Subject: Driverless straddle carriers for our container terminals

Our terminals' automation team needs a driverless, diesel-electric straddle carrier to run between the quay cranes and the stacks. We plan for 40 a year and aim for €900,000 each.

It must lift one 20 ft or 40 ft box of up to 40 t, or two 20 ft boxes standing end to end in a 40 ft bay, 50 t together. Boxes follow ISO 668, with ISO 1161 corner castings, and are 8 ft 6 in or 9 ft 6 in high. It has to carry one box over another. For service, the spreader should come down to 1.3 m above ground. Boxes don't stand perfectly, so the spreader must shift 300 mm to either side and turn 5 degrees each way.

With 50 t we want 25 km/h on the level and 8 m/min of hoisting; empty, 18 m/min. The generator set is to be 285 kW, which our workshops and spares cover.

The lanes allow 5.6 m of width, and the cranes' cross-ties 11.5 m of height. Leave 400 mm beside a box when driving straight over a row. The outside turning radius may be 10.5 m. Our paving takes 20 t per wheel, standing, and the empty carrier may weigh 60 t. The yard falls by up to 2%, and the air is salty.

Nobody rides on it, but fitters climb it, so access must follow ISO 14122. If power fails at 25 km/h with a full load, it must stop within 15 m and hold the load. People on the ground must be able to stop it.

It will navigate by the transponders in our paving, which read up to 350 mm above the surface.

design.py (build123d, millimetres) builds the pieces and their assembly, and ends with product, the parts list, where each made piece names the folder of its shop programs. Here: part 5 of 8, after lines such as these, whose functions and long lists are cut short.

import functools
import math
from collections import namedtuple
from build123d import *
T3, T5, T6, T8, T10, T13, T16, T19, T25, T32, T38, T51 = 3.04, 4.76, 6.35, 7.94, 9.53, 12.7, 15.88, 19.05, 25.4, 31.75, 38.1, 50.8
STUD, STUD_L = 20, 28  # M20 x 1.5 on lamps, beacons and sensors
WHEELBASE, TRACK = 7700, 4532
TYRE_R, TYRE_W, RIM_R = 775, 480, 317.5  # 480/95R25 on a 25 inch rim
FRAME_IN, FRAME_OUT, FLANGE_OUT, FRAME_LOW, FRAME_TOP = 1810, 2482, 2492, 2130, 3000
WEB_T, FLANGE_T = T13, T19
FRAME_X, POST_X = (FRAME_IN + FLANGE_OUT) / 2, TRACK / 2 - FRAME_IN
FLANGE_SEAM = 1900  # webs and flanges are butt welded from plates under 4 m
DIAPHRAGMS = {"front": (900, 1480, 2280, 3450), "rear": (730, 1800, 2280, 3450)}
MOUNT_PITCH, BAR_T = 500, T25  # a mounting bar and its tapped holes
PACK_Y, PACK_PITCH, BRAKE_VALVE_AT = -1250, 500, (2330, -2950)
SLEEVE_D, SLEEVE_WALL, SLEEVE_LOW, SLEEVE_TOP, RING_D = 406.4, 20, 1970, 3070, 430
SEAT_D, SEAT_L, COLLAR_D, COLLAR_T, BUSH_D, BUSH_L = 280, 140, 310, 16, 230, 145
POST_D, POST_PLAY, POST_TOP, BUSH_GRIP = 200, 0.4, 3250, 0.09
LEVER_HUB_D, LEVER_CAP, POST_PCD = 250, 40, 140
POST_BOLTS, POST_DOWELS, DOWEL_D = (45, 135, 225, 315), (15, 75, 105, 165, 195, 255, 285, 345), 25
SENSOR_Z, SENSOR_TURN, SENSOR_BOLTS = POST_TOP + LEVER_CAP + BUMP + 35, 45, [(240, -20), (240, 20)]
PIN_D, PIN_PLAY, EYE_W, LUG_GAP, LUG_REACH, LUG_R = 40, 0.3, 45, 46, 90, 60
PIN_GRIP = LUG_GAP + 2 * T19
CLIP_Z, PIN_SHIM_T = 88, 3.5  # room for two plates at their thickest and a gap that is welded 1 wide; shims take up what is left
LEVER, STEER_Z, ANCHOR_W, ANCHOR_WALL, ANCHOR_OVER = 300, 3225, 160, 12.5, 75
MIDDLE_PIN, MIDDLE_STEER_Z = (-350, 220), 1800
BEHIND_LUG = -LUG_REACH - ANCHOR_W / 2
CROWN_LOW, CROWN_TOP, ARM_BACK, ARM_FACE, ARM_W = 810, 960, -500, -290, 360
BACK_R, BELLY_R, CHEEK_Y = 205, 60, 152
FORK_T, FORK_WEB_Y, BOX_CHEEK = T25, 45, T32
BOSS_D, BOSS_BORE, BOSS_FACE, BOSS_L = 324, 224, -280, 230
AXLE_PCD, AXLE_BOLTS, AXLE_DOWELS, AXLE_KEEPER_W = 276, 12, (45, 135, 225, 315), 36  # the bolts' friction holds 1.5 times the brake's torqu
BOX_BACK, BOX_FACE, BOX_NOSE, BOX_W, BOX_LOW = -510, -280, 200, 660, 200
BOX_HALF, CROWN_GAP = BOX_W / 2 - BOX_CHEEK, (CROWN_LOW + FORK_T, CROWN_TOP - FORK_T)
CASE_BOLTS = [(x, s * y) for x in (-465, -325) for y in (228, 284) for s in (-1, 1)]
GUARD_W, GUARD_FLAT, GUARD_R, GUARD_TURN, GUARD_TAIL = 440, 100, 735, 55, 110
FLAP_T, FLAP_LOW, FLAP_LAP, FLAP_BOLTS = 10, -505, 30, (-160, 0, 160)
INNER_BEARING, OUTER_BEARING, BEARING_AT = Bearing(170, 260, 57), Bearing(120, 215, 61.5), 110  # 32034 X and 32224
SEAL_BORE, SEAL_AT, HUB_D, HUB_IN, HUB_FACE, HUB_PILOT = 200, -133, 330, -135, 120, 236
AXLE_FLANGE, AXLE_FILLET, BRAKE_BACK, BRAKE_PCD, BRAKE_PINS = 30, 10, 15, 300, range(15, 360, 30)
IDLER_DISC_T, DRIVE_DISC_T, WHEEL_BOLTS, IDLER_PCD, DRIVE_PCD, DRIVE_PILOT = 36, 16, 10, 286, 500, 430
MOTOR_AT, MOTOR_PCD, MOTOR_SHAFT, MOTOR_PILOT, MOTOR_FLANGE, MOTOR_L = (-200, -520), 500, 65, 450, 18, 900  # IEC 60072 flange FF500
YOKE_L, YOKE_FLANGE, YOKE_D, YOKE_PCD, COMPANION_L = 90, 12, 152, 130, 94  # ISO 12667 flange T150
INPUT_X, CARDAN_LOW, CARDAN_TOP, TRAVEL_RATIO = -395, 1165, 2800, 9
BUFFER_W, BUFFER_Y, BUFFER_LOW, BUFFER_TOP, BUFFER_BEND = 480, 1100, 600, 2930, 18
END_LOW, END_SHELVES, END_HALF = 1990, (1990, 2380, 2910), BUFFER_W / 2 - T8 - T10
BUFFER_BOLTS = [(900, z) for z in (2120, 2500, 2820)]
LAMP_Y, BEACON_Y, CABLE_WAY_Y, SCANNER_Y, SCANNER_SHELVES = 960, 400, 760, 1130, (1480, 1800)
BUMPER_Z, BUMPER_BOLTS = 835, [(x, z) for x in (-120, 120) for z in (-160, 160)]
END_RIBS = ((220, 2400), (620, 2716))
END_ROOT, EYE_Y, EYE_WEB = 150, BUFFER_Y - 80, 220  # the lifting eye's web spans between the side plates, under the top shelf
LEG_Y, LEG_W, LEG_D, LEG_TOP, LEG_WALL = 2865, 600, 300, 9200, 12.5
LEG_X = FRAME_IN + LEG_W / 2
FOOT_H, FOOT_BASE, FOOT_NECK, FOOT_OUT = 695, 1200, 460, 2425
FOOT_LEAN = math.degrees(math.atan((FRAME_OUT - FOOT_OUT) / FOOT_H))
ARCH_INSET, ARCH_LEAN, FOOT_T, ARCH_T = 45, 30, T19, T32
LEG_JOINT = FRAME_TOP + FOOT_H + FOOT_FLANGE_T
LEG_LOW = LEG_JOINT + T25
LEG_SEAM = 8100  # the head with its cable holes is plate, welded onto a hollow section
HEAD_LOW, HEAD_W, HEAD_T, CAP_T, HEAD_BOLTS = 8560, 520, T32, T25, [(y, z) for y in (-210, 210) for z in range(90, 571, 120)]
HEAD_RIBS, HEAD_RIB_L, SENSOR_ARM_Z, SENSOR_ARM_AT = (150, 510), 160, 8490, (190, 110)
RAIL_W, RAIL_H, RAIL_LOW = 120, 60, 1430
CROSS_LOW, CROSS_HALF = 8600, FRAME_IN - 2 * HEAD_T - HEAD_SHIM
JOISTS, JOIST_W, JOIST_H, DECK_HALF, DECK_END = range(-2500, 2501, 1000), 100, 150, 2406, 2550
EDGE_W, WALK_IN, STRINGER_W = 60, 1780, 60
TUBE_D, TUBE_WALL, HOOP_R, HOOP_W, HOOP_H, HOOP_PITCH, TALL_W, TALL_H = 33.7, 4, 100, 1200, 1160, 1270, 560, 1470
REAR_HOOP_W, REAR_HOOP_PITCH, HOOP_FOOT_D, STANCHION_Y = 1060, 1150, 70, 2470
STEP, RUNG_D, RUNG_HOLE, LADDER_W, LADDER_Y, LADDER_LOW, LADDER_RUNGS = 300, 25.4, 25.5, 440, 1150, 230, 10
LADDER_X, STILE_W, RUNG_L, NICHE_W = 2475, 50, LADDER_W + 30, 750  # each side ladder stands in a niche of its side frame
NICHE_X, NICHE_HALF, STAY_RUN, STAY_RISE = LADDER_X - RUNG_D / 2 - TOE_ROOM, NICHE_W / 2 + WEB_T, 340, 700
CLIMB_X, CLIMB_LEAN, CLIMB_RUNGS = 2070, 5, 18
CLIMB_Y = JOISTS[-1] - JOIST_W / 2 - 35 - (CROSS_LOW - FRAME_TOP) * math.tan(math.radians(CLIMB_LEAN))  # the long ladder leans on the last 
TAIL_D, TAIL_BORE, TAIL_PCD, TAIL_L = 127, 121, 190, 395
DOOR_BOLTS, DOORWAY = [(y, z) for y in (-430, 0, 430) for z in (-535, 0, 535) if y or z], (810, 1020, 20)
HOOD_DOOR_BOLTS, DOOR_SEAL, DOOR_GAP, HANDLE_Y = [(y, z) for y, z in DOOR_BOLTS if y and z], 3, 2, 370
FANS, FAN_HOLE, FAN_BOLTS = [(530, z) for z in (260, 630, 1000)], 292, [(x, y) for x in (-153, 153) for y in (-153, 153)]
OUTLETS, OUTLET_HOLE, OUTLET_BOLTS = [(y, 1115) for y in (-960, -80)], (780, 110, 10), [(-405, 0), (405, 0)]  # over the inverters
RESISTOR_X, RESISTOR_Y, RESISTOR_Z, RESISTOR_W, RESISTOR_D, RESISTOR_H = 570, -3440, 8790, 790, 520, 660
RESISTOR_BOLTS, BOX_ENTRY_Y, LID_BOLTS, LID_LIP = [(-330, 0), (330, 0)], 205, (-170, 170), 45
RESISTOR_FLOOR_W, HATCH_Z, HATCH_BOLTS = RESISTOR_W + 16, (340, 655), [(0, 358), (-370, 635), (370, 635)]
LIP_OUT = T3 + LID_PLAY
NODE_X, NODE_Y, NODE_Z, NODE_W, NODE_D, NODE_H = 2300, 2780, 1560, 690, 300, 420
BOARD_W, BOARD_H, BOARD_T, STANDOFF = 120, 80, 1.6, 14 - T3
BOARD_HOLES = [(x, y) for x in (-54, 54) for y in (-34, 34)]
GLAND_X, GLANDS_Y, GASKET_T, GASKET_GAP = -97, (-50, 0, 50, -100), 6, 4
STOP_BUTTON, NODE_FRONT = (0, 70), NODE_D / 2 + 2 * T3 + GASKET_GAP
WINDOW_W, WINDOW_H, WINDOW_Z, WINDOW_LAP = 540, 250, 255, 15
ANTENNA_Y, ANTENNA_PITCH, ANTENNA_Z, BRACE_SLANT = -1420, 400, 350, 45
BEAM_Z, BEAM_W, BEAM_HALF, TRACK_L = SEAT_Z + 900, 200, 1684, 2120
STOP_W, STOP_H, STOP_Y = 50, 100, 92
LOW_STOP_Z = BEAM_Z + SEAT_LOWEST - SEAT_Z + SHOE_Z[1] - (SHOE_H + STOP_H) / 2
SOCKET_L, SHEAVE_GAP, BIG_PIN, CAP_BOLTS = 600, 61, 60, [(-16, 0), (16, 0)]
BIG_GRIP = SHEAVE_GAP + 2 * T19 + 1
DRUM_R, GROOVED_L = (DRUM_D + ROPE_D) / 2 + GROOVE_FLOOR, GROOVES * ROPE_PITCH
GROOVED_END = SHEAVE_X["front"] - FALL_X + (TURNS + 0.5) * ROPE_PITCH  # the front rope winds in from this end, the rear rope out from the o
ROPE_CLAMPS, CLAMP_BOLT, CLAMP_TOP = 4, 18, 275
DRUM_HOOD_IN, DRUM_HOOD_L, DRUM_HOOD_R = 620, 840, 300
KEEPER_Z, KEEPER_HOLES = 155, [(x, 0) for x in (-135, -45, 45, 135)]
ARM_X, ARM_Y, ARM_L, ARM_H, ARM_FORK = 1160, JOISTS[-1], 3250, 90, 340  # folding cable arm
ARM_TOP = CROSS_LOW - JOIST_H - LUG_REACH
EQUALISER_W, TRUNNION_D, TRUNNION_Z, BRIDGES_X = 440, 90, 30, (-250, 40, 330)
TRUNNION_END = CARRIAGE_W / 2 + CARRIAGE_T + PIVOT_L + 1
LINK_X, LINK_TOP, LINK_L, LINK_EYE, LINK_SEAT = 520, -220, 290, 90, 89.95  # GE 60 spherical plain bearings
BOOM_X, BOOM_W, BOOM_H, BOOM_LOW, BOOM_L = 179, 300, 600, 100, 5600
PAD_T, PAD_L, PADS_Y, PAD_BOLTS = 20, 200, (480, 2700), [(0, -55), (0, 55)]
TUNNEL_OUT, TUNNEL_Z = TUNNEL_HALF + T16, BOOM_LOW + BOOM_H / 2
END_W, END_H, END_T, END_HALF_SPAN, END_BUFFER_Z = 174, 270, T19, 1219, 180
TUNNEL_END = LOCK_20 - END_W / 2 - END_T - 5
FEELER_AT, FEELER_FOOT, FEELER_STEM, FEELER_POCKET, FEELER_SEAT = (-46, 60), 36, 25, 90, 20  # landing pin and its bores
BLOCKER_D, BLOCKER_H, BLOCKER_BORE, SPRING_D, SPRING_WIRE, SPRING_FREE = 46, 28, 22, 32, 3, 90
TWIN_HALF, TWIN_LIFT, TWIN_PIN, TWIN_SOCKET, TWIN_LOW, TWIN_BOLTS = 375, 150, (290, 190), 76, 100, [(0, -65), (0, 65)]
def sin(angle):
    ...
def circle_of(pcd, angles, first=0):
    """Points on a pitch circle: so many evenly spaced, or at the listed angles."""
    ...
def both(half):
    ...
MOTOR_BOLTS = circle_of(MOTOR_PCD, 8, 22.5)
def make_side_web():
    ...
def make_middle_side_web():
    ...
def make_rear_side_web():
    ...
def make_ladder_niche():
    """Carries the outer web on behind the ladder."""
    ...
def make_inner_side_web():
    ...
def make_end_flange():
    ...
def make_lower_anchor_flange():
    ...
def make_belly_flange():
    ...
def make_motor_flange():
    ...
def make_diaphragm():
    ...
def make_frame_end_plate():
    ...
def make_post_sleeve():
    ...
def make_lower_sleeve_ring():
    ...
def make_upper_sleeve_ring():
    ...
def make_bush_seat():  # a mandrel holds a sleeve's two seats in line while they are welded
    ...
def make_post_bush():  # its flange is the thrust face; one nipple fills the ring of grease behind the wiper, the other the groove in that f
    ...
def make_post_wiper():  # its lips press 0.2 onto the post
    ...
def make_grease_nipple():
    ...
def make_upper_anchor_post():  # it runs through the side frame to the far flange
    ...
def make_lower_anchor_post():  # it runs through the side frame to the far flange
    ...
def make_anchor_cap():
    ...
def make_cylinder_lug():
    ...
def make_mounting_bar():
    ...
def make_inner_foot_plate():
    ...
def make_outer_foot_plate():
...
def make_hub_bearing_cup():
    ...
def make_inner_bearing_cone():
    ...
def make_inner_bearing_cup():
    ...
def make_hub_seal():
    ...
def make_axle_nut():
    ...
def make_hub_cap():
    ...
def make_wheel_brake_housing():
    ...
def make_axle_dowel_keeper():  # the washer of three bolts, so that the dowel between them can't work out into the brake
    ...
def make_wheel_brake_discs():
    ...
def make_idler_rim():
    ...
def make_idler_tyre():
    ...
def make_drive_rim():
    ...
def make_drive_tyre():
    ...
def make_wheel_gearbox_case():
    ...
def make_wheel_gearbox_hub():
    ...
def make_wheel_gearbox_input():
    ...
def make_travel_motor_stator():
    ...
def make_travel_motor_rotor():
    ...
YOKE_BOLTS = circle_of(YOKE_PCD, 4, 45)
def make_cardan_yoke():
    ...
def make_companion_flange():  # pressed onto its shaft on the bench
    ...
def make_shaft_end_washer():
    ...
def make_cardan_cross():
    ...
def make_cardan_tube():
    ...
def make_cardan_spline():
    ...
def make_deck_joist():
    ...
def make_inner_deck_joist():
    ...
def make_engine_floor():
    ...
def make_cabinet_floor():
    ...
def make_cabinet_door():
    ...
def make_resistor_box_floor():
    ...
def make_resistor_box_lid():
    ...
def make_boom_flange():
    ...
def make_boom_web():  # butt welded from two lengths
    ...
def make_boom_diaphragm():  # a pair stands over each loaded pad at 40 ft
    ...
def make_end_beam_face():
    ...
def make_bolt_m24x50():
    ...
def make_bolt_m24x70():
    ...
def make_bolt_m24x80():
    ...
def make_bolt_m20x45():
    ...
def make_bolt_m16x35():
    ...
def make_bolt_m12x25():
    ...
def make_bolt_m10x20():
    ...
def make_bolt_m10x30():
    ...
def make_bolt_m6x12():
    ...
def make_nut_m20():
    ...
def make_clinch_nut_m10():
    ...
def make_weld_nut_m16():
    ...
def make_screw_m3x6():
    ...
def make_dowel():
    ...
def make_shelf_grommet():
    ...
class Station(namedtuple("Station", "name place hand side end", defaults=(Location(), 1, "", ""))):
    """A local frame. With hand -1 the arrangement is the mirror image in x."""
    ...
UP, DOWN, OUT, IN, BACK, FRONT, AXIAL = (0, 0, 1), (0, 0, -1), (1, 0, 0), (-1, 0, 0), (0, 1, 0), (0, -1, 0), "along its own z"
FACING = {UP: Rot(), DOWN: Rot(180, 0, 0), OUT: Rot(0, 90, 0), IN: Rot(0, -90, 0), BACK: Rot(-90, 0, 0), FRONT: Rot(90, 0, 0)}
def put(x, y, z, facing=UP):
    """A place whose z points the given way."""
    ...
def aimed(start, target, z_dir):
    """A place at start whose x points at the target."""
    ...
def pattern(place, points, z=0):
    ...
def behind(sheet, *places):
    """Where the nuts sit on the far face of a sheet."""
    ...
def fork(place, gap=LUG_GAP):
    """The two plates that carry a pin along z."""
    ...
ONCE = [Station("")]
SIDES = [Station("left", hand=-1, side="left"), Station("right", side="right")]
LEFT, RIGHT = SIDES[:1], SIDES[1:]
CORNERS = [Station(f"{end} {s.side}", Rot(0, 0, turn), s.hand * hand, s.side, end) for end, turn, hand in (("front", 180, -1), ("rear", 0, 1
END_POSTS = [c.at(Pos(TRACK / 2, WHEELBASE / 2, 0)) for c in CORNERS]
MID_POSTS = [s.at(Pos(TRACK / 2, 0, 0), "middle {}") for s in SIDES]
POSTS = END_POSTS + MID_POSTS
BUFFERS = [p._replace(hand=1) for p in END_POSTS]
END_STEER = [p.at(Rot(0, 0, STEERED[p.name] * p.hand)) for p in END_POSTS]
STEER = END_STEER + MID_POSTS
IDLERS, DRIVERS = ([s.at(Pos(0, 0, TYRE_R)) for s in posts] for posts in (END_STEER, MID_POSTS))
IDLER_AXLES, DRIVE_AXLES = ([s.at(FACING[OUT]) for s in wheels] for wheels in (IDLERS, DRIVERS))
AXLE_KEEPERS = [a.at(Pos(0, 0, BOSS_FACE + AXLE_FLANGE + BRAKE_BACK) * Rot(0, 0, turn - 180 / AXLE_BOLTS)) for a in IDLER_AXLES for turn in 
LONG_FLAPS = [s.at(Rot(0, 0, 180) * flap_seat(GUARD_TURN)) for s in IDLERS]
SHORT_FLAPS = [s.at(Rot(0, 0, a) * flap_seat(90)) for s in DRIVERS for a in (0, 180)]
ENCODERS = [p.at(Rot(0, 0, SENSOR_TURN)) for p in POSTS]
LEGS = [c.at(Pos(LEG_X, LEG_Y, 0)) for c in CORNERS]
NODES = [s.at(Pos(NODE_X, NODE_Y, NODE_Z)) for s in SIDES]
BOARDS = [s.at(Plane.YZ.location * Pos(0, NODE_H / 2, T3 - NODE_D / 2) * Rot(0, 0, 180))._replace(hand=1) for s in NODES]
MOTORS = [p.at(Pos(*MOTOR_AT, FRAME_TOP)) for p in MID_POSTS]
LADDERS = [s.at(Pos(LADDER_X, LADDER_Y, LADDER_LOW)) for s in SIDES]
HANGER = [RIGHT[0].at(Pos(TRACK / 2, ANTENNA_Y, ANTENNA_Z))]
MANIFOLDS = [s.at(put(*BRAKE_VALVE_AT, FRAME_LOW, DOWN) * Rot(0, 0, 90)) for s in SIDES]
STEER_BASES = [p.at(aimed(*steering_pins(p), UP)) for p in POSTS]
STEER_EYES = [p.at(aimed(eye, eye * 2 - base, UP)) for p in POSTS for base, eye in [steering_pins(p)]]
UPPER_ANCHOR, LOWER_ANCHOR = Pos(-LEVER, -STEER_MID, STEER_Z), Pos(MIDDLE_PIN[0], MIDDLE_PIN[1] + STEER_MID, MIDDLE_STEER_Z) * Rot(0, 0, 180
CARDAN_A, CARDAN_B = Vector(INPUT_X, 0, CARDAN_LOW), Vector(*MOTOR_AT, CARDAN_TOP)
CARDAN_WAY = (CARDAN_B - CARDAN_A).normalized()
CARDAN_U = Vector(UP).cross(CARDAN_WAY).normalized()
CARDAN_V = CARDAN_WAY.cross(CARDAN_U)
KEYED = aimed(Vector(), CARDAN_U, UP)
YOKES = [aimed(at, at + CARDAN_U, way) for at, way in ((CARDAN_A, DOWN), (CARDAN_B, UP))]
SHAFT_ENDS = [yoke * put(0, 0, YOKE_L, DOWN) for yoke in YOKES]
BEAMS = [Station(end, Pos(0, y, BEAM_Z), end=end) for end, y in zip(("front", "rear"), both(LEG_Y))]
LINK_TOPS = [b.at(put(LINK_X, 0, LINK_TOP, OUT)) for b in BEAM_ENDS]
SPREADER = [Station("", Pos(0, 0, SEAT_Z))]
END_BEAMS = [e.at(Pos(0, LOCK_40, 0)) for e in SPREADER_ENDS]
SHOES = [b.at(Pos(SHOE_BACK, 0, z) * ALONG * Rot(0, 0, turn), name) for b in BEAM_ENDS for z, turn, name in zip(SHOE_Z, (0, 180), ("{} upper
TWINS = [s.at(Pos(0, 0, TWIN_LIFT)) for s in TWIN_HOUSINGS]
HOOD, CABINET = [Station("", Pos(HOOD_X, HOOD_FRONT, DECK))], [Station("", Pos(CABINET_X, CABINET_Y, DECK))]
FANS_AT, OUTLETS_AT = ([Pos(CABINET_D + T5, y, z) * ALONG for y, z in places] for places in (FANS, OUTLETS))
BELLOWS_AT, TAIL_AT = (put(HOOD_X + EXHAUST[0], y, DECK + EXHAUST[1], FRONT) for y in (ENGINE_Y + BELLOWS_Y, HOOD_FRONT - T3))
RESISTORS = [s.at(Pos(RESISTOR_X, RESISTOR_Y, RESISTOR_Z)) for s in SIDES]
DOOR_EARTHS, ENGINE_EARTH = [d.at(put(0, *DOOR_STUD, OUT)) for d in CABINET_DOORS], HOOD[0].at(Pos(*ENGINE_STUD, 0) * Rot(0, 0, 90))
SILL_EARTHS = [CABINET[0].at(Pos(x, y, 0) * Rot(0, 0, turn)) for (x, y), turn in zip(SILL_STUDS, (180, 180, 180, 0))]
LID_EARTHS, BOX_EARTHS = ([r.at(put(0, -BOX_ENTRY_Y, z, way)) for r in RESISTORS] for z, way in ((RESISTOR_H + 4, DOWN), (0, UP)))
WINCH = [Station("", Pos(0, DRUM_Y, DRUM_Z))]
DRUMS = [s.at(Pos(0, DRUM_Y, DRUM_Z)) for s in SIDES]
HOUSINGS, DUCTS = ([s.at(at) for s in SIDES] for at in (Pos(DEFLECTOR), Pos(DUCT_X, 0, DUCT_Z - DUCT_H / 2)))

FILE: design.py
CLIMB = [Station("", Pos(CLIMB_X, CLIMB_Y, FRAME_TOP + 30 * sin(CLIMB_LEAN)) * Rot(-CLIMB_LEAN, 0, 0))]
ARM_HIGH, ARM_LOW = Vector(ARM_X, ARM_Y, ARM_TOP), Vector(ARM_X, ARM_Y, BEAM_Z)
ELBOW = (ARM_HIGH + ARM_LOW) / 2 - Vector(0, math.sqrt(ARM_L**2 - ((ARM_TOP - BEAM_Z) / 2) ** 2), 0)
ARM_PINS = [Station("", aimed(a, b, OUT)) for a, b in ((ARM_HIGH, ELBOW), (ELBOW, ARM_LOW), (ARM_LOW, ELBOW))]
ELBOW_PIN = [ARM_PINS[1].at(Pos(0, 0, (EYE_W - LUG_GAP) / 2))]  # the elbow's fork is as narrow as the upper arm

# What is built aside as a group: the group that it goes into, and the way it comes from.
GROUPS = {
    "{side} side frame": ("", UP), "{name} wheel unit": ("{side} side frame", DOWN), "{name} hub": ("{name} wheel unit", UP),
    "{name} lever": ("{side} side frame", UP), "{name} leg": ("{side} side frame", UP), "{name} buffer": ("{side} side frame", BACK),
    "spreader": ("", UP), "{end} telescopic beam": ("spreader", BACK), "{side} twin box": ("spreader", DOWN), "{end} hoist beam": ("spreader", UP),
    "top frame": ("", UP), "hood": ("top frame", UP), "tank": ("top frame", UP), "winch": ("top frame", UP), "{side} drum": ("winch", OUT),
    "{side} drum hood": ("top frame", UP), "{name} link": ("{end} hoist beam", OUT), "long ladder": ("", UP), "upper arm": ("", FRONT),
    "{name} wheel gearbox": ("{name} wheel unit", DOWN), "{side} travel motor": ("{side} side frame", UP),
    "{name} shoe": ("", BACK), "{side} node door": ("{side} side frame", OUT), "{name} encoder": ("{side} side frame", UP),
    "{side} ladder": ("{side} side frame", OUT), "{side} rope duct": ("top frame", UP),
}
Copy = namedtuple("Copy", "name make station body group shape low high")
COPIES, JOINS, STEPS = [], [], {"": []}
GROUP_STEPS = {}


@functools.cache
def extent(make):
    return make().bounding_box(optimal=False)


@functools.cache
def turn_over(make):
    """The turn that lays a symmetric piece as its mirror image in x, so that both hands share it."""
    middle, faces = make().center(), [(f.area, f.center(CenterOf.MASS)) for f in make().faces()]
    for k, turn in enumerate((Rot(), Rot(0, 0, 180), Rot(0, 180, 0))):
        axis = Vector(*(float(i == k) for i in range(3)))
        images = ((area, at - axis * 2 * (at - middle).dot(axis)) for area, at in faces)
        if all(any(abs(area - other) < 0.01 * area and (at - there).length < 0.5 for other, there in faces) for area, at in images):
            return turn * Pos(axis * -2 * round(middle.dot(axis), 4))
    raise ValueError(f"{make.title} has a left and a right hand")


def touch(a, b, gap):
    return all(a.low[k] - gap <= b.high[k] and b.low[k] - gap <= a.high[k] for k in range(3))


def abut(a, b):
    """They meet on a face, not only along an edge."""
    return touch(a, b, 1.2) and sum(min(a.high[k], b.high[k]) - max(a.low[k], b.low[k]) > 1 for k in range(3)) > 1


def stage(stations, group, body="frame"):
    """Gives the function that fits pieces at each of the stations, and notes their bodies, joins and order."""

    def fit(make, *places, way=UP, on=body, at=stations, also=None, then=None, step=None, bench=(), **joins):
        """way: where it comes from; then: how far, and the moves after that; on: its body; also: it goes in together with that piece;
        bench: it is fitted to that piece before this goes in; weld, press...: what it is joined to."""
        shapes = []
        for station in at:
            steps = STEPS.setdefault(station.say(group), [])
            for index, place in enumerate(places or [Location()]):
                there = station.at(place).place * (turn_over(make) if station.hand < 0 else Location())
                box = extent(make)
                corners = [tuple((there * Pos(x, y, z)).position) for x in (box.min.X, box.max.X) for y in (box.min.Y, box.max.Y) for z in (box.min.Z, box.max.Z)]
                name = f"{make.title}-{sum(c.make is make for c in COPIES) + 1}"
                copy = Copy(name, make, station, station.say(on), station.say(group), Part(make().wrapped.Moved(there.wrapped)), [*map(min, *corners)], [*map(max, *corners)])
                for kind, partners in joins.items():
                    JOINS.extend([name, c.name, kind] for c in COPIES if c.make in partners and c.body == copy.body and abut(copy, c))
                coming = station.at(place).way(*UP) if way == AXIAL else station.way(*(way[index] if isinstance(way, list) else way))
                entry = step or {"from": coming}
                if then:
                    reach, *moves = then(place.position) if callable(then) else then
                    entry = {"path": [[reach * v for v in coming], *[station.way(*move) for move in moves]]}
                if bench:
                    host = next(c.name for c in COPIES if c.make in bench and touch(copy, c, 4))
                    if f"fitted {host}" not in STEPS:
                        next(s for s in steps if s["put"] == [host])["put"] = [f"@fitted {host}"]
                    STEPS.setdefault(f"fitted {host}", [{"put": [host]}]).append({"put": [name], **entry})
                elif also:
                    next(s for s in steps if named(also, station)[index - max(len(places), 1)] in s["put"])["put"].append(name)
                elif way == AXIAL and index and steps[-1].get("from") == coming:
                    steps[-1]["put"].append(name)
                else:
                    steps.append({"put": [name], **entry})
                COPIES.append(copy)
                shapes.append(copy.shape)
            hand_on(group, station)
        return shapes

    for station in stations * bool(group):
        GROUP_STEPS.setdefault(station.say(group), {"put": ["@" + station.say(group)], "from": station.way(*GROUPS[group][1])})
    return fit


def clinched(*sheets, way=AXIAL):
    """Self-clinching fasteners are pressed into the single sheet."""
    return {"way": way, "bench": sheets, "press": sheets}


def by_hand_hole(y):
    """A yoke's bolt goes in by the hand hole at y, and round the joint."""
    return lambda at: (26, (0, y + math.copysign(85, at.Y - y) - at.Y, 0), (-600, 0, 0))


def hand_on(group, station):
    """A group goes into its parent once its last piece is in."""
    if group:
        step, steps = GROUP_STEPS[station.say(group)], STEPS.setdefault(station.say(GROUPS[group][0]), [])
        steps[:] = [s for s in steps if s is not step] + [step]


def named(make, station=None):
    return [c.name for c in COPIES if c.make is make and (station is None or c.station.name == station.name)]


def one(make, body):
    return next(c.name for c in COPIES if c.make is make and c.body == body)


def nearest(make, point):
    return min((c for c in COPIES if c.make is make), key=lambda c: math.dist(point, [(a + b) / 2 for a, b in zip(c.low, c.high)])).name


def members(step):
    first = step["put"][0]
    return [c for inner in STEPS[first[1:]] for c in members(inner)] if first.startswith("@") else [c for c in COPIES if c.name in step["put"]]


def way_out(copy, other, way):
    """How far a copy goes along the way until it is clear of another."""
    return min((other.high[k] - copy.low[k] if way[k] > 0 else other.low[k] - copy.high[k]) / way[k] for k in range(3) if abs(way[k]) > 1e-3)


def order_of(group):
    order, there = [], []
    for step in STEPS[group]:
        coming = members(step)
        if step["put"][0].startswith("@"):
            order.append({"group": step["put"][0][1:], "steps": order_of(step["put"][0][1:])})
        if not there:
            order.append({"put": step["put"]})
        elif "from" in step:
            order.append({**step, "travel": round(20 + max([way_out(c, other, step["from"]) for c in coming for other in there if touch(c, other, 2)], default=80))})
        else:
            order.append(step)
        there += coming
    return order


if __name__ == "__main__":
    SIDE, TOP = "{side} side frame", "top frame"
    side, corner, post, end_post, foot, node = (stage(s, SIDE) for s in (SIDES, CORNERS, POSTS, END_POSTS, LEGS, NODES))
    idler, driver = (stage(s, "{name} wheel unit", "{name} support") for s in (IDLERS, DRIVERS))
    hub, lever = stage(IDLER_AXLES, "{name} hub", "{name} wheel"), stage(STEER, "{name} lever", "{name} support")
    leg, guard, cardan = stage(LEGS, "{name} leg"), stage(BUFFERS, "{name} buffer"), stage(MID_POSTS, SIDE)
    spreader, boom = stage(SPREADER, "spreader", "spreader"), stage(END_BEAMS, "{end} telescopic beam", "{end} telescope")
    twin, beam = stage(TWINS, "{side} twin box", "{side} twin box"), stage(BEAMS, "{end} hoist beam", "{end} hoist beam")
    carriage, link = stage(BEAMS, "{end} hoist beam", "{end} carriage"), stage(LINK_TOPS, "{name} link", "{name} link")
    top, cabinet, resistor = (stage(s, TOP) for s in (ONCE, CABINET, RESISTORS))
    duct = stage(DUCTS, "{side} rope duct")
    hood, tank, winch, drum = stage(HOOD, "hood"), stage(ONCE, "tank"), stage(WINCH, "winch"), stage(DRUMS, "{side} drum", "drums")
    drum_hood, climb, upper_arm, site = stage(DRUMS, "{side} drum hood"), stage(CLIMB, "long ladder"), stage(ONCE, "upper arm", "upper cable arm"), stage(ONCE, "")
    shoe, node_door, encoder = stage(SHOES, "{name} shoe", "{end} hoist beam"), stage(NODES, "{side} node door"), stage(ENCODERS, "{name} encoder")
    gearbox, motor, ladder = stage(DRIVERS, "{name} wheel gearbox", "{name} support"), stage(MOTORS, "{side} travel motor"), stage(LADDERS, "{side} ladder")

    PIN_HEAD, PIN_CLIP = Pos(0, 0, PIN_GRIP / 2), Pos(0, 0, PIN_GRIP / 2 - CLIP_Z - 0.05)
    KEEPERS = [FACING[way] * Pos(0, 0, BIG_GRIP / 2) for way in (UP, DOWN)]
    KEEPER_BOLTS = [place for keeper in KEEPERS for place in pattern(keeper, CAP_BOLTS, T6)]
    SEATS = [put(0, 0, SLEEVE_LOW - T19, DOWN), put(0, 0, SLEEVE_TOP + T19)]
    INBOARD, OUTBOARD = put(0, 0, -BEARING_AT), put(0, 0, BEARING_AT, DOWN)
    FLANGES, WEBS = [make_end_flange, make_lower_anchor_flange, make_belly_flange, make_motor_flange], [make_side_web, make_middle_side_web, make_rear_side_web, make_ladder_niche, make_inner_side_web]
    WRAPPERS, FOOT_PLATES = [make_support_back, make_support_belly], [make_inner_foot_plate, make_outer_foot_plate]
    CROWNS, OVER, LEFT_DRIVER = [make_drive_crown_plate, make_mirrored_crown_plate], Rot(0, 180, 0), [DRIVERS[0]._replace(hand=1)]
    DRIVE_BOX = [make_drive_cheek, make_drive_back_plate, make_drive_inner_plate, make_drive_crown_web, make_drive_knee_plate, make_steering_post]
    HEAD_FIXINGS = [put(CROSS_HALF, LEG_Y + y, HEAD_LOW + z, IN) for y, z in HEAD_BOLTS]
    LOAD_SCANNER = put(SENSOR_ARM_AT[0], LEG_D / 2 + SENSOR_ARM_AT[1], SENSOR_ARM_Z, DOWN)
    SIDE_HOOPS = [Pos(hand * (DECK_HALF + EDGE_W + TUBE_D / 2), HOOP_PITCH * (k - 1.5), CROSS_LOW - JOIST_H) * Rot(0, 0, 90) for hand, k in ((-1, 0), (-1, 1), (-1, 2), (-1, 3), (1, 3))]
    REAR_HOOPS, DECK_JOISTS = [Pos(k * REAR_HOOP_PITCH, LEG_Y, LEG_TOP + T8) for k in (-1, 0, 1)], [make_deck_joist, make_inner_deck_joist]
    LANDING = [Pos(-FRAME_X, 540, FRAME_TOP), Pos(-FRAME_X, 1470, FRAME_TOP), Pos(-FRAME_IN - 40, 1000, FRAME_TOP) * Rot(0, 0, 90)]
    RIGHT_LANDING = [Pos(FRAME_X, 540, FRAME_TOP), *[Pos(FRAME_IN + 40, y, FRAME_TOP) * Rot(0, 0, 90) for y in (885, 1525)]]
    END_HOOPS = [Pos(-(WALK_IN + DECK_HALF) / 2, JOISTS[-1], CROSS_LOW), Pos(-(WALK_IN + DECK_HALF) / 2, -DECK_END - TUBE_D / 2, CROSS_LOW - JOIST_H)]
    LEFT_AS_DRAWN, UNDER_HOUSING = [LEFT[0]._replace(hand=1)], (20, (0, -700, 0), (0, 0, 900))
    UNLOCKED, OUT_OF_TUNNEL = Rot(0, 0, 90), (60, (0, 2 * TUNNEL_END + PAD_L, 0))
    CLEATS = [(CLIMB_Y + 50, FRAME_TOP), (JOISTS[-1] - JOIST_W / 2, CROSS_LOW - JOIST_H + 10)]
    BUFFER_FIXINGS = [put(x, y, z, way) for x, way in zip(both(BUFFER_W / 2), (IN, OUT)) for y, z in BUFFER_BOLTS]
    LID_FIXINGS = [put(x, y, RESISTOR_H - 20, way) for x, way in zip(both(RESISTOR_W / 2 + LIP_OUT), (IN, OUT)) for y in LID_BOLTS]
    HATCH_FIXINGS = [put(x, -RESISTOR_D / 2 - T3, z, FRONT) for x, z in HATCH_BOLTS]
    ROPE_ENDS, ROPE_KEEPER = [put(GROOVED_END - GROOVED_L, 0, 0, OUT), put(GROOVED_END, 0, 0, IN)], put(DRUM_HOOD_IN + DRUM_HOOD_L / 2, -DRUM_HOOD_R, KEEPER_Z, BACK)
    CLAMPS = [end * Rot(0, 0, 360 * k / ROPE_CLAMPS) for end in ROPE_ENDS for k in range(ROPE_CLAMPS)]
    DOOR_FIXINGS, TAIL_FIXINGS = [put(-T3, y, z, IN) for y, z in DOOR_BOLTS], pattern(TAIL_AT, circle_of(TAIL_PCD, 4, 45), T3)
    HOOD_DOOR_FIXINGS, HANDLES = [put(-T3, y, z, IN) for y, z in HOOD_DOOR_BOLTS], [put(-T3, y, 0, IN) for y in both(HANDLE_Y)]
    VENT_FIXINGS = [fixing for places, bolts in ((FANS_AT, FAN_BOLTS), (OUTLETS_AT, OUTLET_BOLTS)) for at in places for fixing in pattern(at, bolts, 5)]
    FLAP_NUTS = behind(T6, *[Pos(x, 0, 0) for x in FLAP_BOLTS])
    SHELF_STUDS = [Pos(0, y, END_SHELVES[k] + T10) for y, k in ((BEACON_Y, 0), (LAMP_Y, 0), (LAMP_Y, 1), (BEACON_Y, 2))]
    FLOOR_EARTHS, COVER_EARTHS, OFF_STUD = [*SILL_EARTHS, *BOX_EARTHS, ENGINE_EARTH], DOOR_EARTHS + LID_EARTHS, STUD_L + 6
    EARTHED = [make_cabinet_floor, make_resistor_box_floor, make_engine_floor, make_cabinet_door, make_resistor_box_lid]
    HANGERS = [Pos(LINK_X + x, 0, LINK_TOP) for x in both((SHEAVE_GAP + T19) / 2)]
    PIVOT_AT = Pos(0, 0, (EQUALISER_W + T19) / 2 - TRUNNION_END)
    BOOM_ROOT, BOOM_PLATES = Pos(BOOM_X, -END_W / 2 - END_T, TUNNEL_Z), [make_end_beam_face, make_boom_flange, make_boom_diaphragm, make_boom_web]
    OFF_LANDING_PIN = (BLOCKER_H + 27, (-FEELER_AT[0], -FEELER_AT[1], 0), (0, 0, 200))
    TWIN_PINS = [put(0, y, TWIN_PIN[1], OUT) for y in both(TWIN_PIN[0])]

    assembly = Compound(children=[
        # Side frames: a welded box, three post sleeves, two feet and two end boxes each
        *post(make_belly_flange, Pos(0, 0, FRAME_LOW), at=MID_POSTS),  # Belly flange
        *corner(make_end_flange, Pos(FRAME_IN, FLANGE_SEAM, FRAME_LOW), at=CORNERS[:2], weld=FLANGES),  # End flange
        *corner(make_lower_anchor_flange, Pos(FRAME_IN, FLANGE_SEAM, FRAME_LOW), at=CORNERS[2:], weld=FLANGES),  # Lower anchor flange
        *end_post(make_upper_anchor_post, UPPER_ANCHOR * Pos(0, BEHIND_LUG, FRAME_LOW + FLANGE_T - STEER_Z), weld=FLANGES),  # Upper anchor post
        *corner(make_inner_side_web, Pos(FRAME_IN, 0, FRAME_LOW + FLANGE_T), weld=FLANGES + WEBS),  # Inner side web
        *corner(make_side_web, Pos(FRAME_OUT - WEB_T, 0, FRAME_LOW + FLANGE_T), at=CORNERS[:2], weld=FLANGES + WEBS),  # Side web
        *side(make_middle_side_web, Pos(FRAME_OUT - WEB_T, 0, FRAME_LOW + FLANGE_T), weld=FLANGES + WEBS),  # Middle side web
        *side(make_ladder_niche, Pos(0, LADDER_Y, FRAME_LOW + FLANGE_T), weld=FLANGES + WEBS),  # Ladder niche
        *side(make_rear_side_web, Pos(FRAME_OUT - WEB_T, LADDER_Y + NICHE_HALF, FRAME_LOW + FLANGE_T), weld=FLANGES + WEBS),  # Rear side web
        *corner(make_diaphragm, *[Pos(FRAME_IN + WEB_T, y, FRAME_LOW + FLANGE_T) for y in DIAPHRAGMS["front"]], at=CORNERS[:2], weld=WEBS),  # Diaphragm
        *corner(make_diaphragm, *[Pos(FRAME_IN + WEB_T, y, FRAME_LOW + FLANGE_T) for y in DIAPHRAGMS["rear"]], at=CORNERS[2:], weld=WEBS),  # Diaphragm
        *corner(make_frame_end_plate, Pos(FRAME_IN + WEB_T, WHEELBASE / 2, FRAME_LOW + FLANGE_T), weld=WEBS),  # Frame end plate
        *post(make_motor_flange, Pos(0, 0, FRAME_TOP - FLANGE_T), at=MID_POSTS, weld=[make_upper_anchor_post, *WEBS]),  # Motor flange
        *corner(make_end_flange, Pos(FRAME_IN, FLANGE_SEAM, FRAME_TOP - FLANGE_T), weld=[make_motor_flange, *WEBS]),  # End flange
        *post(make_post_sleeve, Pos(0, 0, SLEEVE_LOW), weld=[*FLANGES, make_frame_end_plate]),  # Post sleeve
        *post(make_lower_sleeve_ring, Pos(0, 0, SLEEVE_LOW - T19), way=DOWN, weld=[make_post_sleeve]),  # Lower sleeve ring
        *post(make_upper_sleeve_ring, Pos(0, 0, SLEEVE_TOP), at=ENCODERS, weld=[make_post_sleeve]),  # Upper sleeve ring
        *post(make_bush_seat, *SEATS, way=AXIAL, weld=[make_lower_sleeve_ring, make_upper_sleeve_ring]),  # Bush seat
        *end_post(make_anchor_cap, UPPER_ANCHOR * Pos(0, BEHIND_LUG, ANCHOR_OVER), weld=[make_upper_anchor_post]),  # Anchor cap
        *end_post(make_cylinder_lug, *fork(UPPER_ANCHOR), way=BACK, weld=[make_upper_anchor_post]),  # Cylinder lug
        *post(make_lower_anchor_post, LOWER_ANCHOR * put(0, BEHIND_LUG, FRAME_TOP - FLANGE_T - MIDDLE_STEER_Z, DOWN), at=MID_POSTS, way=DOWN, weld=FLANGES),  # Lower anchor post
        *post(make_cylinder_lug, *fork(LOWER_ANCHOR), at=MID_POSTS, way=IN, weld=[make_lower_anchor_post]),  # Cylinder lug
        *foot(make_inner_foot_plate, Pos(-LEG_W / 2, 0, FRAME_TOP), weld=FLANGES),  # Inner foot plate
        *foot(make_foot_arch, *[Pos(FOOT_T - LEG_W / 2, s * (FOOT_BASE / 2 - ARCH_INSET), FRAME_TOP) * Rot(90 + s * ARCH_LEAN, 0, 0) * Pos(0, 0, -s * ARCH_T / 2) for s in (1, -1)], way=OUT, weld=FOOT_PLATES + FLANGES),  # Foot arch
        *foot(make_outer_foot_plate, Pos(FRAME_OUT - FOOT_T - LEG_X, 0, FRAME_TOP) * Rot(0, -FOOT_LEAN, 0), way=OUT, weld=[*FLANGES, make_foot_arch]),  # Outer foot plate
        *foot(make_foot_flange, Pos(0, 0, LEG_JOINT), weld=[*FOOT_PLATES, make_foot_arch]),  # Foot flange
        *foot(make_guide_horn, Pos(50 - LEG_W / 2, 0, RAIL_LOW), way=DOWN, weld=FLANGES),  # Guide horn
        *foot(make_lower_guide, Pos(-(LEG_W + RAIL_H) / 2, 0, RAIL_LOW), way=IN, weld=[make_guide_horn, make_inner_side_web, make_inner_foot_plate]),  # Lower guide
        *foot(make_lower_hoist_stop, *[Pos(-LEG_W / 2, y, LOW_STOP_Z) for y in both(STOP_Y)], way=IN, weld=[make_guide_horn]),  # Lower hoist stop
        *end_post(make_end_box_shelf, *[Pos(0, 0, z) for z in END_SHELVES], way=BACK, weld=[make_post_sleeve]),  # End box shelf
        *end_post(make_end_box_web, *[Pos(0, END_ROOT + T10 / 2, 0) * Rot(0, 0, a) for a in (180, 0)], way=[IN, OUT], weld=[make_post_sleeve, make_end_box_shelf]),  # End box web
        *end_post(make_end_box_side, *[Pos(x, 0, 0) for x in both(END_HALF + T10 / 2)], way=[IN, OUT], weld=[make_end_box_shelf, make_end_box_web]),  # End box side
        *end_post(make_weld_nut_m16, *behind(T8 + T10, *BUFFER_FIXINGS), way=AXIAL, bench=[make_end_box_side], weld=[make_end_box_side]),  # Weld nut M16
        *end_post(make_long_rib, Pos(END_HALF + T10, *END_RIBS[0]), way=OUT, weld=[make_end_box_side]),  # Long rib
        *end_post(make_short_rib, Pos(END_HALF + T10, *END_RIBS[1]), way=OUT, weld=[make_end_box_side]),  # Short rib
        *end_post(make_lifting_lug, Pos(0, EYE_Y, END_SHELVES[2] + T10), way=BACK, weld=[make_end_box_shelf, make_end_box_side]),  # Lifting lug
        *side(make_mounting_bar, *[Pos(FRAME_X, PACK_Y + y, FRAME_TOP) for y in both(PACK_PITCH / 2)], weld=FLANGES),  # Mounting bar
        *side(make_mounting_bar, at=MANIFOLDS, weld=FLANGES),  # Mounting bar
        *ladder(make_ladder_stile, *[Pos(0, y, 0) for y in both((RUNG_L - T10) / 2)], weld=FLANGES),  # Ladder stile
        *ladder(make_ladder_rung, *[put(0, 0, 60 + STEP * k, BACK) for k in range(LADDER_RUNGS)], way=AXIAL, weld=[make_ladder_stile]),  # Ladder rung
        *side(make_diagonal_stay, *[Pos(0, y, FRAME_LOW - STAY_RISE - LADDER_LOW) for y in both((RUNG_L + T10) / 2)], at=LADDERS, way=DOWN, weld=[make_ladder_stile, make_belly_flange]),  # Diagonal stay
        *side(make_landing_hoop, *LANDING, at=LEFT_AS_DRAWN, weld=FLANGES),  # Landing hoop
        *side(make_landing_knee_bar, *[at * put(0, 0, TALL_H * 2 / 3, OUT) for at in LANDING], at=LEFT_AS_DRAWN, way=[FRONT, BACK, OUT], weld=[make_landing_hoop]),  # Landing knee bar
        *side(make_landing_hoop, *RIGHT_LANDING, at=RIGHT, weld=FLANGES),  # Landing hoop
        *side(make_landing_knee_bar, *[at * put(0, 0, TALL_H * 2 / 3, OUT) for at in RIGHT_LANDING], at=RIGHT, way=[FRONT, IN, IN], weld=[make_landing_hoop]),  # Landing knee bar
        *side(make_hanger_upright, *[Pos(0, y, (FRAME_LOW - ANTENNA_Z) / 2) for y in both(ANTENNA_PITCH / 2)], at=HANGER, way=DOWN, weld=[make_belly_flange]),  # Hanger upright
        *side(make_diagonal_stay, Pos(0, (ANTENNA_PITCH + 40 + T10) / 2, FRAME_LOW - STAY_RISE - ANTENNA_Z), at=HANGER, way=BACK, weld=[make_hanger_upright, make_belly_flange]),  # Diagonal stay
        *side(make_hanger_brace, *[Pos(0, 0, 235 + 435 * k) * Rot(0, 0, 180 * k) * Rot(-BRACE_SLANT, 0, 0) for k in range(4)], at=HANGER, way=OUT, weld=[make_hanger_upright]),  # Hanger brace
        *side(make_hanger_plate, at=HANGER, way=DOWN, weld=[make_hanger_upright]),  # Hanger plate
        *node(make_node_box_stay, *[Pos(0, y, NODE_H + T8) for y in both(NODE_W / 2 - 60)], way=DOWN, weld=FLANGES),  # Node box stay
        *node(make_node_box_top, Pos(0, 0, NODE_H), way=DOWN, weld=[make_node_box_stay]),  # Node box top
        *node(make_node_box_shell, way=DOWN, weld=[make_node_box_top]),  # Node box shell
        *node(make_door_boss, *[put(NODE_D / 2 - 20, y, NODE_H / 2 + z, way) for y, way in zip(both(NODE_W / 2 - T3), (BACK, FRONT)) for z in LID_BOLTS], way=AXIAL, then=(10, (100, 0, 0)), bench=[make_node_box_shell], weld=[make_node_box_shell]),  # Door boss
        *node(make_standoff, *pattern(Pos(), BOARD_HOLES), at=BOARDS, **clinched(make_node_box_shell, way=DOWN)),  # Standoff
        *node(make_node_box_bottom, Pos(0, 0, -T8), way=DOWN, weld=[make_node_box_shell]),  # Node box bottom
        *node(make_node_box_rim, Pos(NODE_D / 2, 0, NODE_H / 2), way=OUT, weld=[make_node_box_shell, make_node_box_top, make_node_box_bottom]),  # Node box rim
        *post(make_post_bush, *[seat * Pos(0, 0, COLLAR_T) for seat in SEATS], way=AXIAL, press=[make_bush_seat]),  # Post bush
        *post(make_post_wiper, *[seat * Pos(0, 0, 2 * COLLAR_T) for seat in SEATS], way=AXIAL, press=[make_post_bush]),  # Post wiper
        *post(make_grease_nipple, *[seat * put(x, 0, 1.5 * COLLAR_T, way) for seat in SEATS for x, way in zip(both(COLLAR_D / 2), (IN, OUT))], way=AXIAL),  # Grease nipple
        # Idler wheel units
        *idler(make_support_belly),  # Support belly
        *idler(make_support_web, *[Pos(0, y, 0) for y in both(FORK_WEB_Y)], weld=WRAPPERS),  # Support web
        *idler(make_support_back, weld=[make_support_web]),  # Support back
        *idler(make_support_cheek, *[Pos(0, y, 0) for y in both(CHEEK_Y)], way=[FRONT, BACK], weld=WRAPPERS),  # Support cheek
        *idler(make_axle_boss, put(BOSS_FACE, 0, 0, OUT), way=OUT, weld=[*WRAPPERS, make_support_cheek]),  # Axle boss

        *idler(make_boss_cap, put(BOSS_FACE - BOSS_L, 0, 0, IN), way=IN, weld=[make_axle_boss]),  # Boss cap
        *idler(make_steering_post, Pos(0, 0, POST_TOP - TYRE_R), weld=WRAPPERS),  # Steering post
        *idler(make_idler_mudguard, way=OUT, weld=[make_support_belly]),  # Idler mudguard
        *idler(make_clinch_nut_m10, *FLAP_NUTS, at=LONG_FLAPS, **clinched(make_idler_mudguard)),  # Clinch nut M10
        *idler(make_long_flap, Rot(0, 0, 180), way=FRONT),  # Long flap
        *idler(make_stub_axle, at=IDLER_AXLES),  # Stub axle
        *idler(make_dowel, *pattern(Pos(), circle_of(AXLE_PCD, AXLE_DOWELS), BOSS_FACE - 25), at=IDLER_AXLES, way=AXIAL, press=[make_axle_boss, make_stub_axle]),  # Dowel
        *idler(make_wheel_brake_housing, at=IDLER_AXLES),  # Wheel brake housing
        *idler(make_wheel_brake_discs, at=IDLER_AXLES, on="{name} wheel", also=make_wheel_brake_housing),  # Wheel brake discs
        *idler(make_axle_dowel_keeper, at=AXLE_KEEPERS, then=(20, (-19, 0, 0), (0, 0, 500))),  # Axle dowel keeper
        *idler(make_bolt_m24x80, *pattern(Pos(), circle_of(AXLE_PCD, AXLE_BOLTS), BOSS_FACE + AXLE_FLANGE + BRAKE_BACK + T3), at=IDLER_AXLES, way=AXIAL),  # Bolt M24x80, thread lock
        *hub(make_idler_hub),  # Idler hub
        *hub(make_inner_bearing_cup, INBOARD, way=DOWN, press=[make_idler_hub]),  # Inner bearing cup
        *hub(make_inner_bearing_cone, INBOARD, on="{name} support", also=make_inner_bearing_cup),  # Inner bearing cone
        *hub(make_hub_bearing_cup, OUTBOARD, press=[make_idler_hub]),  # Hub bearing cup
        *hub(make_hub_bearing_cone, OUTBOARD, on="{name} support", also=make_hub_bearing_cup),  # Hub bearing cone
        *hub(make_hub_seal, Pos(0, 0, SEAL_AT), way=DOWN, press=[make_idler_hub]),  # Hub seal
        *idler(make_axle_nut, Pos(0, 0, BEARING_AT), at=IDLER_AXLES),  # Axle nut
        *idler(make_hub_cap, Pos(0, 0, HUB_FACE + 14), at=IDLER_AXLES, on="{name} wheel", press=[make_idler_hub]),  # Hub cap
        *idler(make_idler_rim, at=IDLER_AXLES, on="{name} wheel"),  # Idler rim
        *idler(make_idler_tyre, at=IDLER_AXLES, on="{name} wheel", also=make_idler_rim),  # Idler tyre
        *idler(make_bolt_m24x70, *pattern(Pos(), circle_of(IDLER_PCD, WHEEL_BOLTS), HUB_FACE + IDLER_DISC_T), at=IDLER_AXLES, on="{name} wheel", way=AXIAL),  # Bolt M24x70, thread lock
        # Drive wheel units
        *driver(make_drive_base_plate, Pos(0, 0, BOX_LOW)),  # Drive base plate
        *driver(make_drive_cheek, *[Pos(0, y, 0) for y in both((BOX_W - BOX_CHEEK) / 2)], weld=[make_drive_base_plate]),  # Drive cheek
        *driver(make_drive_inner_plate, Pos(BOX_FACE, 0, 0), weld=[make_drive_base_plate, make_drive_cheek]),  # Drive inner plate
        *driver(make_drive_back_plate, Pos(BOX_BACK, 0, 0), weld=[make_drive_base_plate, make_drive_cheek]),  # Drive back plate
        *driver(make_drive_crown_plate, Pos(0, 0, CROWN_GAP[0]) * OVER, at=LEFT_DRIVER, weld=DRIVE_BOX),  # Drive crown plate
        *driver(make_mirrored_crown_plate, Pos(0, 0, CROWN_LOW), at=DRIVERS[1:], weld=DRIVE_BOX),  # Mirrored crown plate
        *driver(make_drive_crown_web, weld=[*CROWNS, make_drive_back_plate]),  # Drive crown web
        *driver(make_steering_post, Pos(0, 0, POST_TOP - TYRE_R), weld=[*CROWNS, make_drive_crown_web]),  # Steering post
        *driver(make_drive_knee_plate, Pos(BOX_FACE, 0, 0), weld=[*CROWNS, make_drive_crown_web, make_drive_cheek]),  # Drive knee plate
        *driver(make_mirrored_crown_plate, Pos(0, 0, CROWN_TOP) * OVER, at=LEFT_DRIVER, weld=DRIVE_BOX),  # Mirrored crown plate
        *driver(make_drive_crown_plate, Pos(0, 0, CROWN_GAP[1]), at=DRIVERS[1:], weld=DRIVE_BOX),  # Drive crown plate
        *driver(make_steering_stand, Pos(MIDDLE_PIN[0], MIDDLE_PIN[1] + BEHIND_LUG, CROWN_TOP), weld=CROWNS),  # Steering stand
        *driver(make_cylinder_lug, *fork(Pos(*MIDDLE_PIN, MIDDLE_STEER_Z - TYRE_R)), way=BACK, weld=[make_steering_stand]),  # Cylinder lug
        *driver(make_drive_mudguard, way=DOWN, weld=CROWNS),  # Drive mudguard
        *driver(make_clinch_nut_m10, *FLAP_NUTS, at=SHORT_FLAPS, then=(20, (GUARD_W, 0, 0)), **clinched(make_drive_mudguard)),  # Clinch nut M10
        *driver(make_short_flap, at=SHORT_FLAPS),  # Short flap
        *driver(make_flap_strip, Pos(0, 0, FLAP_T), at=LONG_FLAPS + SHORT_FLAPS),  # Flap strip
        *driver(make_bolt_m10x30, *[Pos(x, 0, FLAP_T + T3) for x in FLAP_BOLTS], at=LONG_FLAPS + SHORT_FLAPS, way=AXIAL),  # Bolt M10x30, thread lock
        *gearbox(make_wheel_gearbox_case),  # Wheel gearbox case
        *gearbox(make_wheel_gearbox_hub, FACING[OUT], on="{name} wheel", also=make_wheel_gearbox_case),  # Wheel gearbox hub
        *gearbox(make_wheel_gearbox_input, Pos(INPUT_X, 0, 0) * KEYED, on="{side} pinion", also=make_wheel_gearbox_case),  # Wheel gearbox input
        *gearbox(make_companion_flange, Pos(0, 0, -TYRE_R) * YOKES[0] * Pos(0, 0, YOKE_L), on="{side} pinion", press=[make_wheel_gearbox_input]),  # Companion flange
        *gearbox(make_shaft_end_washer, SHAFT_ENDS[0], at=MID_POSTS, on="{side} pinion"),  # Shaft end washer
        *gearbox(make_bolt_m20x45, SHAFT_ENDS[0] * Pos(0, 0, T13), at=MID_POSTS, on="{side} pinion"),  # Bolt M20x45, thread lock
        *driver(make_bolt_m24x50, *pattern(put(0, 0, BOX_LOW - 26, DOWN), CASE_BOLTS), way=AXIAL),  # Bolt M24x50, thread lock
        *driver(make_drive_rim, at=DRIVE_AXLES, on="{name} wheel"),  # Drive rim
        *driver(make_drive_tyre, at=DRIVE_AXLES, on="{name} wheel", also=make_drive_rim),  # Drive tyre
        *driver(make_bolt_m24x50, *pattern(Pos(), circle_of(DRIVE_PCD, WHEEL_BOLTS), HUB_FACE + DRIVE_DISC_T), at=DRIVE_AXLES, on="{name} wheel", way=AXIAL),  # Bolt M24x50, thread lock
        *driver(make_suspension_block, Pos(0, 0, CROWN_TOP), at=IDLERS + DRIVERS),  # Suspension block
        # Steering
        *post(make_steering_barrel, at=STEER_BASES[:4], on="{name} barrel", way=OUT),  # Steering barrel
        *post(make_middle_steering_barrel, at=STEER_BASES[4:], on="{name} barrel", way=FRONT),  # Middle steering barrel
        *post(make_steering_rod, at=STEER_EYES[:4], on="{name} rod", also=make_steering_barrel),  # Steering rod
        *post(make_middle_steering_rod, at=STEER_EYES[4:], on="{name} rod", also=make_middle_steering_barrel),  # Middle steering rod
        *lever(make_lever_hub, Pos(0, 0, POST_TOP)),  # Lever hub
        *lever(make_steering_lever, *fork(Pos(0, 0, STEER_Z)), at=END_STEER, weld=[make_lever_hub]),  # Steering lever
        *post(make_dowel, *pattern(Pos(), circle_of(POST_PCD, POST_DOWELS), POST_TOP - 32), at=STEER, on="{name} support", way=AXIAL, press=[make_steering_post, make_lever_hub]),  # Dowel
        *post(make_dowel_keeper, Pos(0, 0, POST_TOP + LEVER_CAP), at=STEER, on="{name} support"),  # Dowel keeper
        *post(make_bolt_m24x80, *pattern(Pos(), circle_of(POST_PCD, POST_BOLTS), POST_TOP + LEVER_CAP + T3), at=STEER, on="{name} support", way=AXIAL),  # Bolt M24x80, thread lock
        *post(make_position_magnet, Pos(0, 0, POST_TOP), on="{name} support"),  # Position magnet
        *post(make_cylinder_pin, PIN_HEAD, at=STEER_BASES),  # Cylinder pin
        *post(make_pin_shim, PIN_CLIP, at=STEER_BASES, way=DOWN),  # Pin shim
        *post(make_circlip, PIN_CLIP, at=STEER_BASES, way=DOWN),  # Circlip
        *post(make_cylinder_pin, PIN_HEAD, at=STEER_EYES, on="{name} support"),  # Cylinder pin
        *post(make_pin_shim, PIN_CLIP, at=STEER_EYES, on="{name} support", way=DOWN, then=(15, (0, 200, 0))),  # Pin shim
        *post(make_circlip, PIN_CLIP, at=STEER_EYES, on="{name} support", way=DOWN),  # Circlip
        *encoder(make_encoder_bracket, Pos(0, 0, SLEEVE_TOP + T19)),  # Encoder bracket
        *encoder(make_steering_encoder, Pos(0, 0, SENSOR_Z + T5)),  # Steering encoder
        *encoder(make_nut_m20, put(0, 0, SENSOR_Z, DOWN), way=DOWN),  # Nut M20, thread lock
        *post(make_bolt_m10x20, *pattern(Pos(), SENSOR_BOLTS, SLEEVE_TOP + T19 + T5), at=ENCODERS, way=AXIAL),  # Bolt M10x20, thread lock
        # Travel drives
        *cardan(make_cardan_yoke, YOKES[0], on="{side} pinion", then=(5, (10, -76, 235), (35, -114, 430), CARDAN_WAY * 1000 - Vector(45, -190, 670), CARDAN_WAY * 1200)),  # Cardan yoke
        *cardan(make_cardan_cross, aimed(CARDAN_A, CARDAN_A + CARDAN_U, CARDAN_WAY), on="{side} lower cross", also=make_cardan_yoke),  # Cardan cross
        *cardan(make_cardan_spline, aimed(CARDAN_A, CARDAN_A + CARDAN_V, CARDAN_WAY), on="{side} cardan spline", also=make_cardan_yoke),  # Cardan spline
        *cardan(make_cardan_tube, aimed(CARDAN_B, CARDAN_B + CARDAN_V, -CARDAN_WAY), on="{side} cardan tube", also=make_cardan_yoke),  # Cardan tube
        *cardan(make_cardan_cross, aimed(CARDAN_B, CARDAN_B + CARDAN_U, CARDAN_WAY), on="{side} upper cross", also=make_cardan_yoke),  # Cardan cross
        *cardan(make_cardan_yoke, YOKES[1], on="{side} travel rotor", also=make_cardan_tube),  # Cardan yoke
        *motor(make_travel_motor_stator),  # Travel motor stator
        *motor(make_travel_motor_rotor, KEYED, on="{side} travel rotor", also=make_travel_motor_stator),  # Travel motor rotor
        *motor(make_companion_flange, YOKES[1] * Pos(0, 0, YOKE_L), at=MID_POSTS, on="{side} travel rotor", way=DOWN, press=[make_travel_motor_rotor]),  # Companion flange
        *motor(make_shaft_end_washer, SHAFT_ENDS[1], at=MID_POSTS, on="{side} travel rotor", way=DOWN),  # Shaft end washer
        *motor(make_bolt_m20x45, SHAFT_ENDS[1] * Pos(0, 0, T13), at=MID_POSTS, on="{side} travel rotor", way=DOWN),  # Bolt M20x45, thread lock
        *side(make_bolt_m16x35, *pattern(Pos(), MOTOR_BOLTS, MOTOR_FLANGE), at=MOTORS, way=AXIAL, then=lambda p: (45, (400, 0, 0)) if p.X > 200 else (1200,)),  # Bolt M16x35, thread lock
        *cardan(make_bolt_m12x25, *pattern(YOKES[0] * FACING[DOWN], YOKE_BOLTS, YOKE_FLANGE - YOKE_L), on="{side} pinion", way=AXIAL, then=by_hand_hole(CARDAN_A.Y)),  # Bolt M12x25, thread lock
        *cardan(make_bolt_m12x25, *pattern(YOKES[1] * FACING[DOWN], YOKE_BOLTS, YOKE_FLANGE - YOKE_L), on="{side} travel rotor", way=AXIAL, then=by_hand_hole(CARDAN_B.Y)),  # Bolt M12x25, thread lock
        # Equipment of the side frames
        *side(make_power_pack, Pos(FRAME_X, PACK_Y, FRAME_TOP + BAR_T), at=RIGHT),  # Power pack
        *side(make_power_pack, Pos(-FRAME_X, PACK_Y, FRAME_TOP + BAR_T) * Rot(0, 0, 180), at=LEFT_AS_DRAWN),  # Power pack
        *side(make_bolt_m16x35, *pattern(Pos(FRAME_X, PACK_Y, FRAME_TOP + BAR_T), PACK_BOLTS, 16), way=AXIAL),  # Bolt M16x35, thread lock
        *side(make_brake_manifold, Pos(0, 0, BAR_T), at=MANIFOLDS),  # Brake manifold
        *side(make_bolt_m16x35, *[Pos(x, 0, BAR_T + 16) for x in both(MOUNT_PITCH / 2)], at=MANIFOLDS, way=AXIAL),  # Bolt M16x35, thread lock
        *side(make_transponder_reader, Pos(0, 0, -T10), at=HANGER, way=DOWN),  # Transponder reader
        *side(make_bolt_m10x20, *[Pos(x, 0, 0) for x in both(70)], at=HANGER, way=AXIAL),  # Bolt M10x20, thread lock
        *node(make_cable_gland, *[Pos(GLAND_X, y, NODE_H + T8) for y in GLANDS_Y], then=(40, (400, 0, 0))),  # Cable gland
        *node(make_breather_plug, put(GLAND_X, 0, -T8, DOWN), way=DOWN),  # Breather plug
        *node(make_node_board, Pos(0, 0, STANDOFF), at=BOARDS),  # Node board
        *node(make_screw_m3x6, *pattern(Pos(), BOARD_HOLES, STANDOFF + BOARD_T), at=BOARDS, way=AXIAL),  # Screw M3x6, thread lock
        *node_door(make_node_box_door),  # Node box door
        *node_door(make_node_box_window, Pos(NODE_FRONT - T3, 0, WINDOW_Z), way=IN, glue=[make_node_box_door]),  # Node box window
        *node_door(make_door_gasket, Pos(NODE_FRONT - T3, 0, NODE_H / 2), way=IN, glue=[make_node_box_door]),  # Door gasket
        *node_door(make_emergency_stop_button, put(NODE_FRONT, *STOP_BUTTON, OUT), way=OUT),  # Emergency stop button
        *node_door(make_button_nut, put(NODE_FRONT - T3, *STOP_BUTTON, IN), way=IN),  # Button nut
        *node(make_bolt_m6x12, *[put(NODE_D / 2 - 20, y, NODE_H / 2 + z, way) for y, way in zip(both(NODE_W / 2 + LIP_OUT), (FRONT, BACK)) for z in LID_BOLTS], way=AXIAL, then=(30, (300, 0, 0))),  # Bolt M6x12, thread lock
        *end_post(make_shelf_grommet, *[Pos(0, CABLE_WAY_Y, z + T10) for z in END_SHELVES], then=(30, (0, 500, 0))),  # Shelf grommet
        *end_post(make_sensor_box, SHELF_STUDS[0], then=(OFF_STUD, (0, 850, 0))),  # Sensor box
        *end_post(make_red_lamp, SHELF_STUDS[1], then=(OFF_STUD, (0, 300, 0))),  # Red lamp
        *end_post(make_head_lamp, SHELF_STUDS[2], then=(OFF_STUD, (0, 300, 0))),  # Head lamp
        *end_post(make_amber_beacon, SHELF_STUDS[3]),  # Amber beacon
        *end_post(make_nut_m20, *behind(T10, *SHELF_STUDS), way=DOWN, then=lambda p: (OFF_STUD + EYE_WEB * (p.Z > END_SHELVES[1] + 100), (0, 850, 0))),  # Nut M20, thread lock
        *guard(make_front_buffer, Pos(0, BUFFER_Y, 0), at=BUFFERS[:2]),  # Front buffer
        *guard(make_rear_buffer, Pos(0, BUFFER_Y, 0), at=BUFFERS[2:]),  # Rear buffer
        *guard(make_buffer_shelf, *[Pos(0, BUFFER_Y, z) for z in SCANNER_SHELVES], way=FRONT, weld=[make_front_buffer, make_rear_buffer]),  # Buffer shelf
        *guard(make_laser_scanner, *[Pos(0, SCANNER_Y, z + T10) for z in SCANNER_SHELVES], then=(OFF_STUD, (0, 300, 0))),  # Laser scanner
        *guard(make_nut_m20, *[put(0, SCANNER_Y, z, DOWN) for z in SCANNER_SHELVES], way=DOWN, then=(OFF_STUD, (0, 300, 0))),  # Nut M20, thread lock
        *guard(make_contact_bumper, Pos(0, BUFFER_Y, BUMPER_Z), way=BACK),  # Contact bumper
        *guard(make_bolt_m16x35, *pattern(put(0, BUFFER_Y - T8, BUMPER_Z, FRONT), BUMPER_BOLTS), way=AXIAL),  # Bolt M16x35, thread lock
        *end_post(make_bolt_m16x35, *BUFFER_FIXINGS, way=AXIAL),  # Bolt M16x35, thread lock
        # Legs
        *leg(make_leg_flange, Pos(0, 0, LEG_JOINT)),  # Leg flange
        *leg(make_leg_column, Pos(0, 0, LEG_LOW), weld=[make_leg_flange]),  # Leg column
        *leg(make_leg_diaphragm, Pos(0, 0, LEG_SEAM), weld=[make_leg_column]),  # Leg diaphragm
        *leg(make_leg_head_side, *[Pos(x, 0, 0) for x in both((LEG_W - T13) / 2)], weld=[make_leg_diaphragm]),  # Leg head side
        *leg(make_leg_head_face, *[Pos(0, y, 0) for y in both((LEG_D - T13) / 2)], weld=[make_leg_diaphragm, make_leg_head_side]),  # Leg head face
        *leg(make_leg_cheek, Pos(LEG_W / 2, 0, LEG_LOW), way=OUT, weld=[make_leg_flange, make_leg_column]),  # Leg cheek
        *leg(make_leg_gusset, *[Pos(45 - LEG_W / 2, 0, LEG_LOW) * Rot(0, 0, a) * Pos(-T13 / 2, LEG_D / 2, 0) for a in (0, 180)], weld=[make_leg_flange, make_leg_column]),  # Leg gusset
        *leg(make_leg_cap, Pos(0, 0, LEG_TOP - CAP_T), weld=[make_leg_head_face]),  # Leg cap
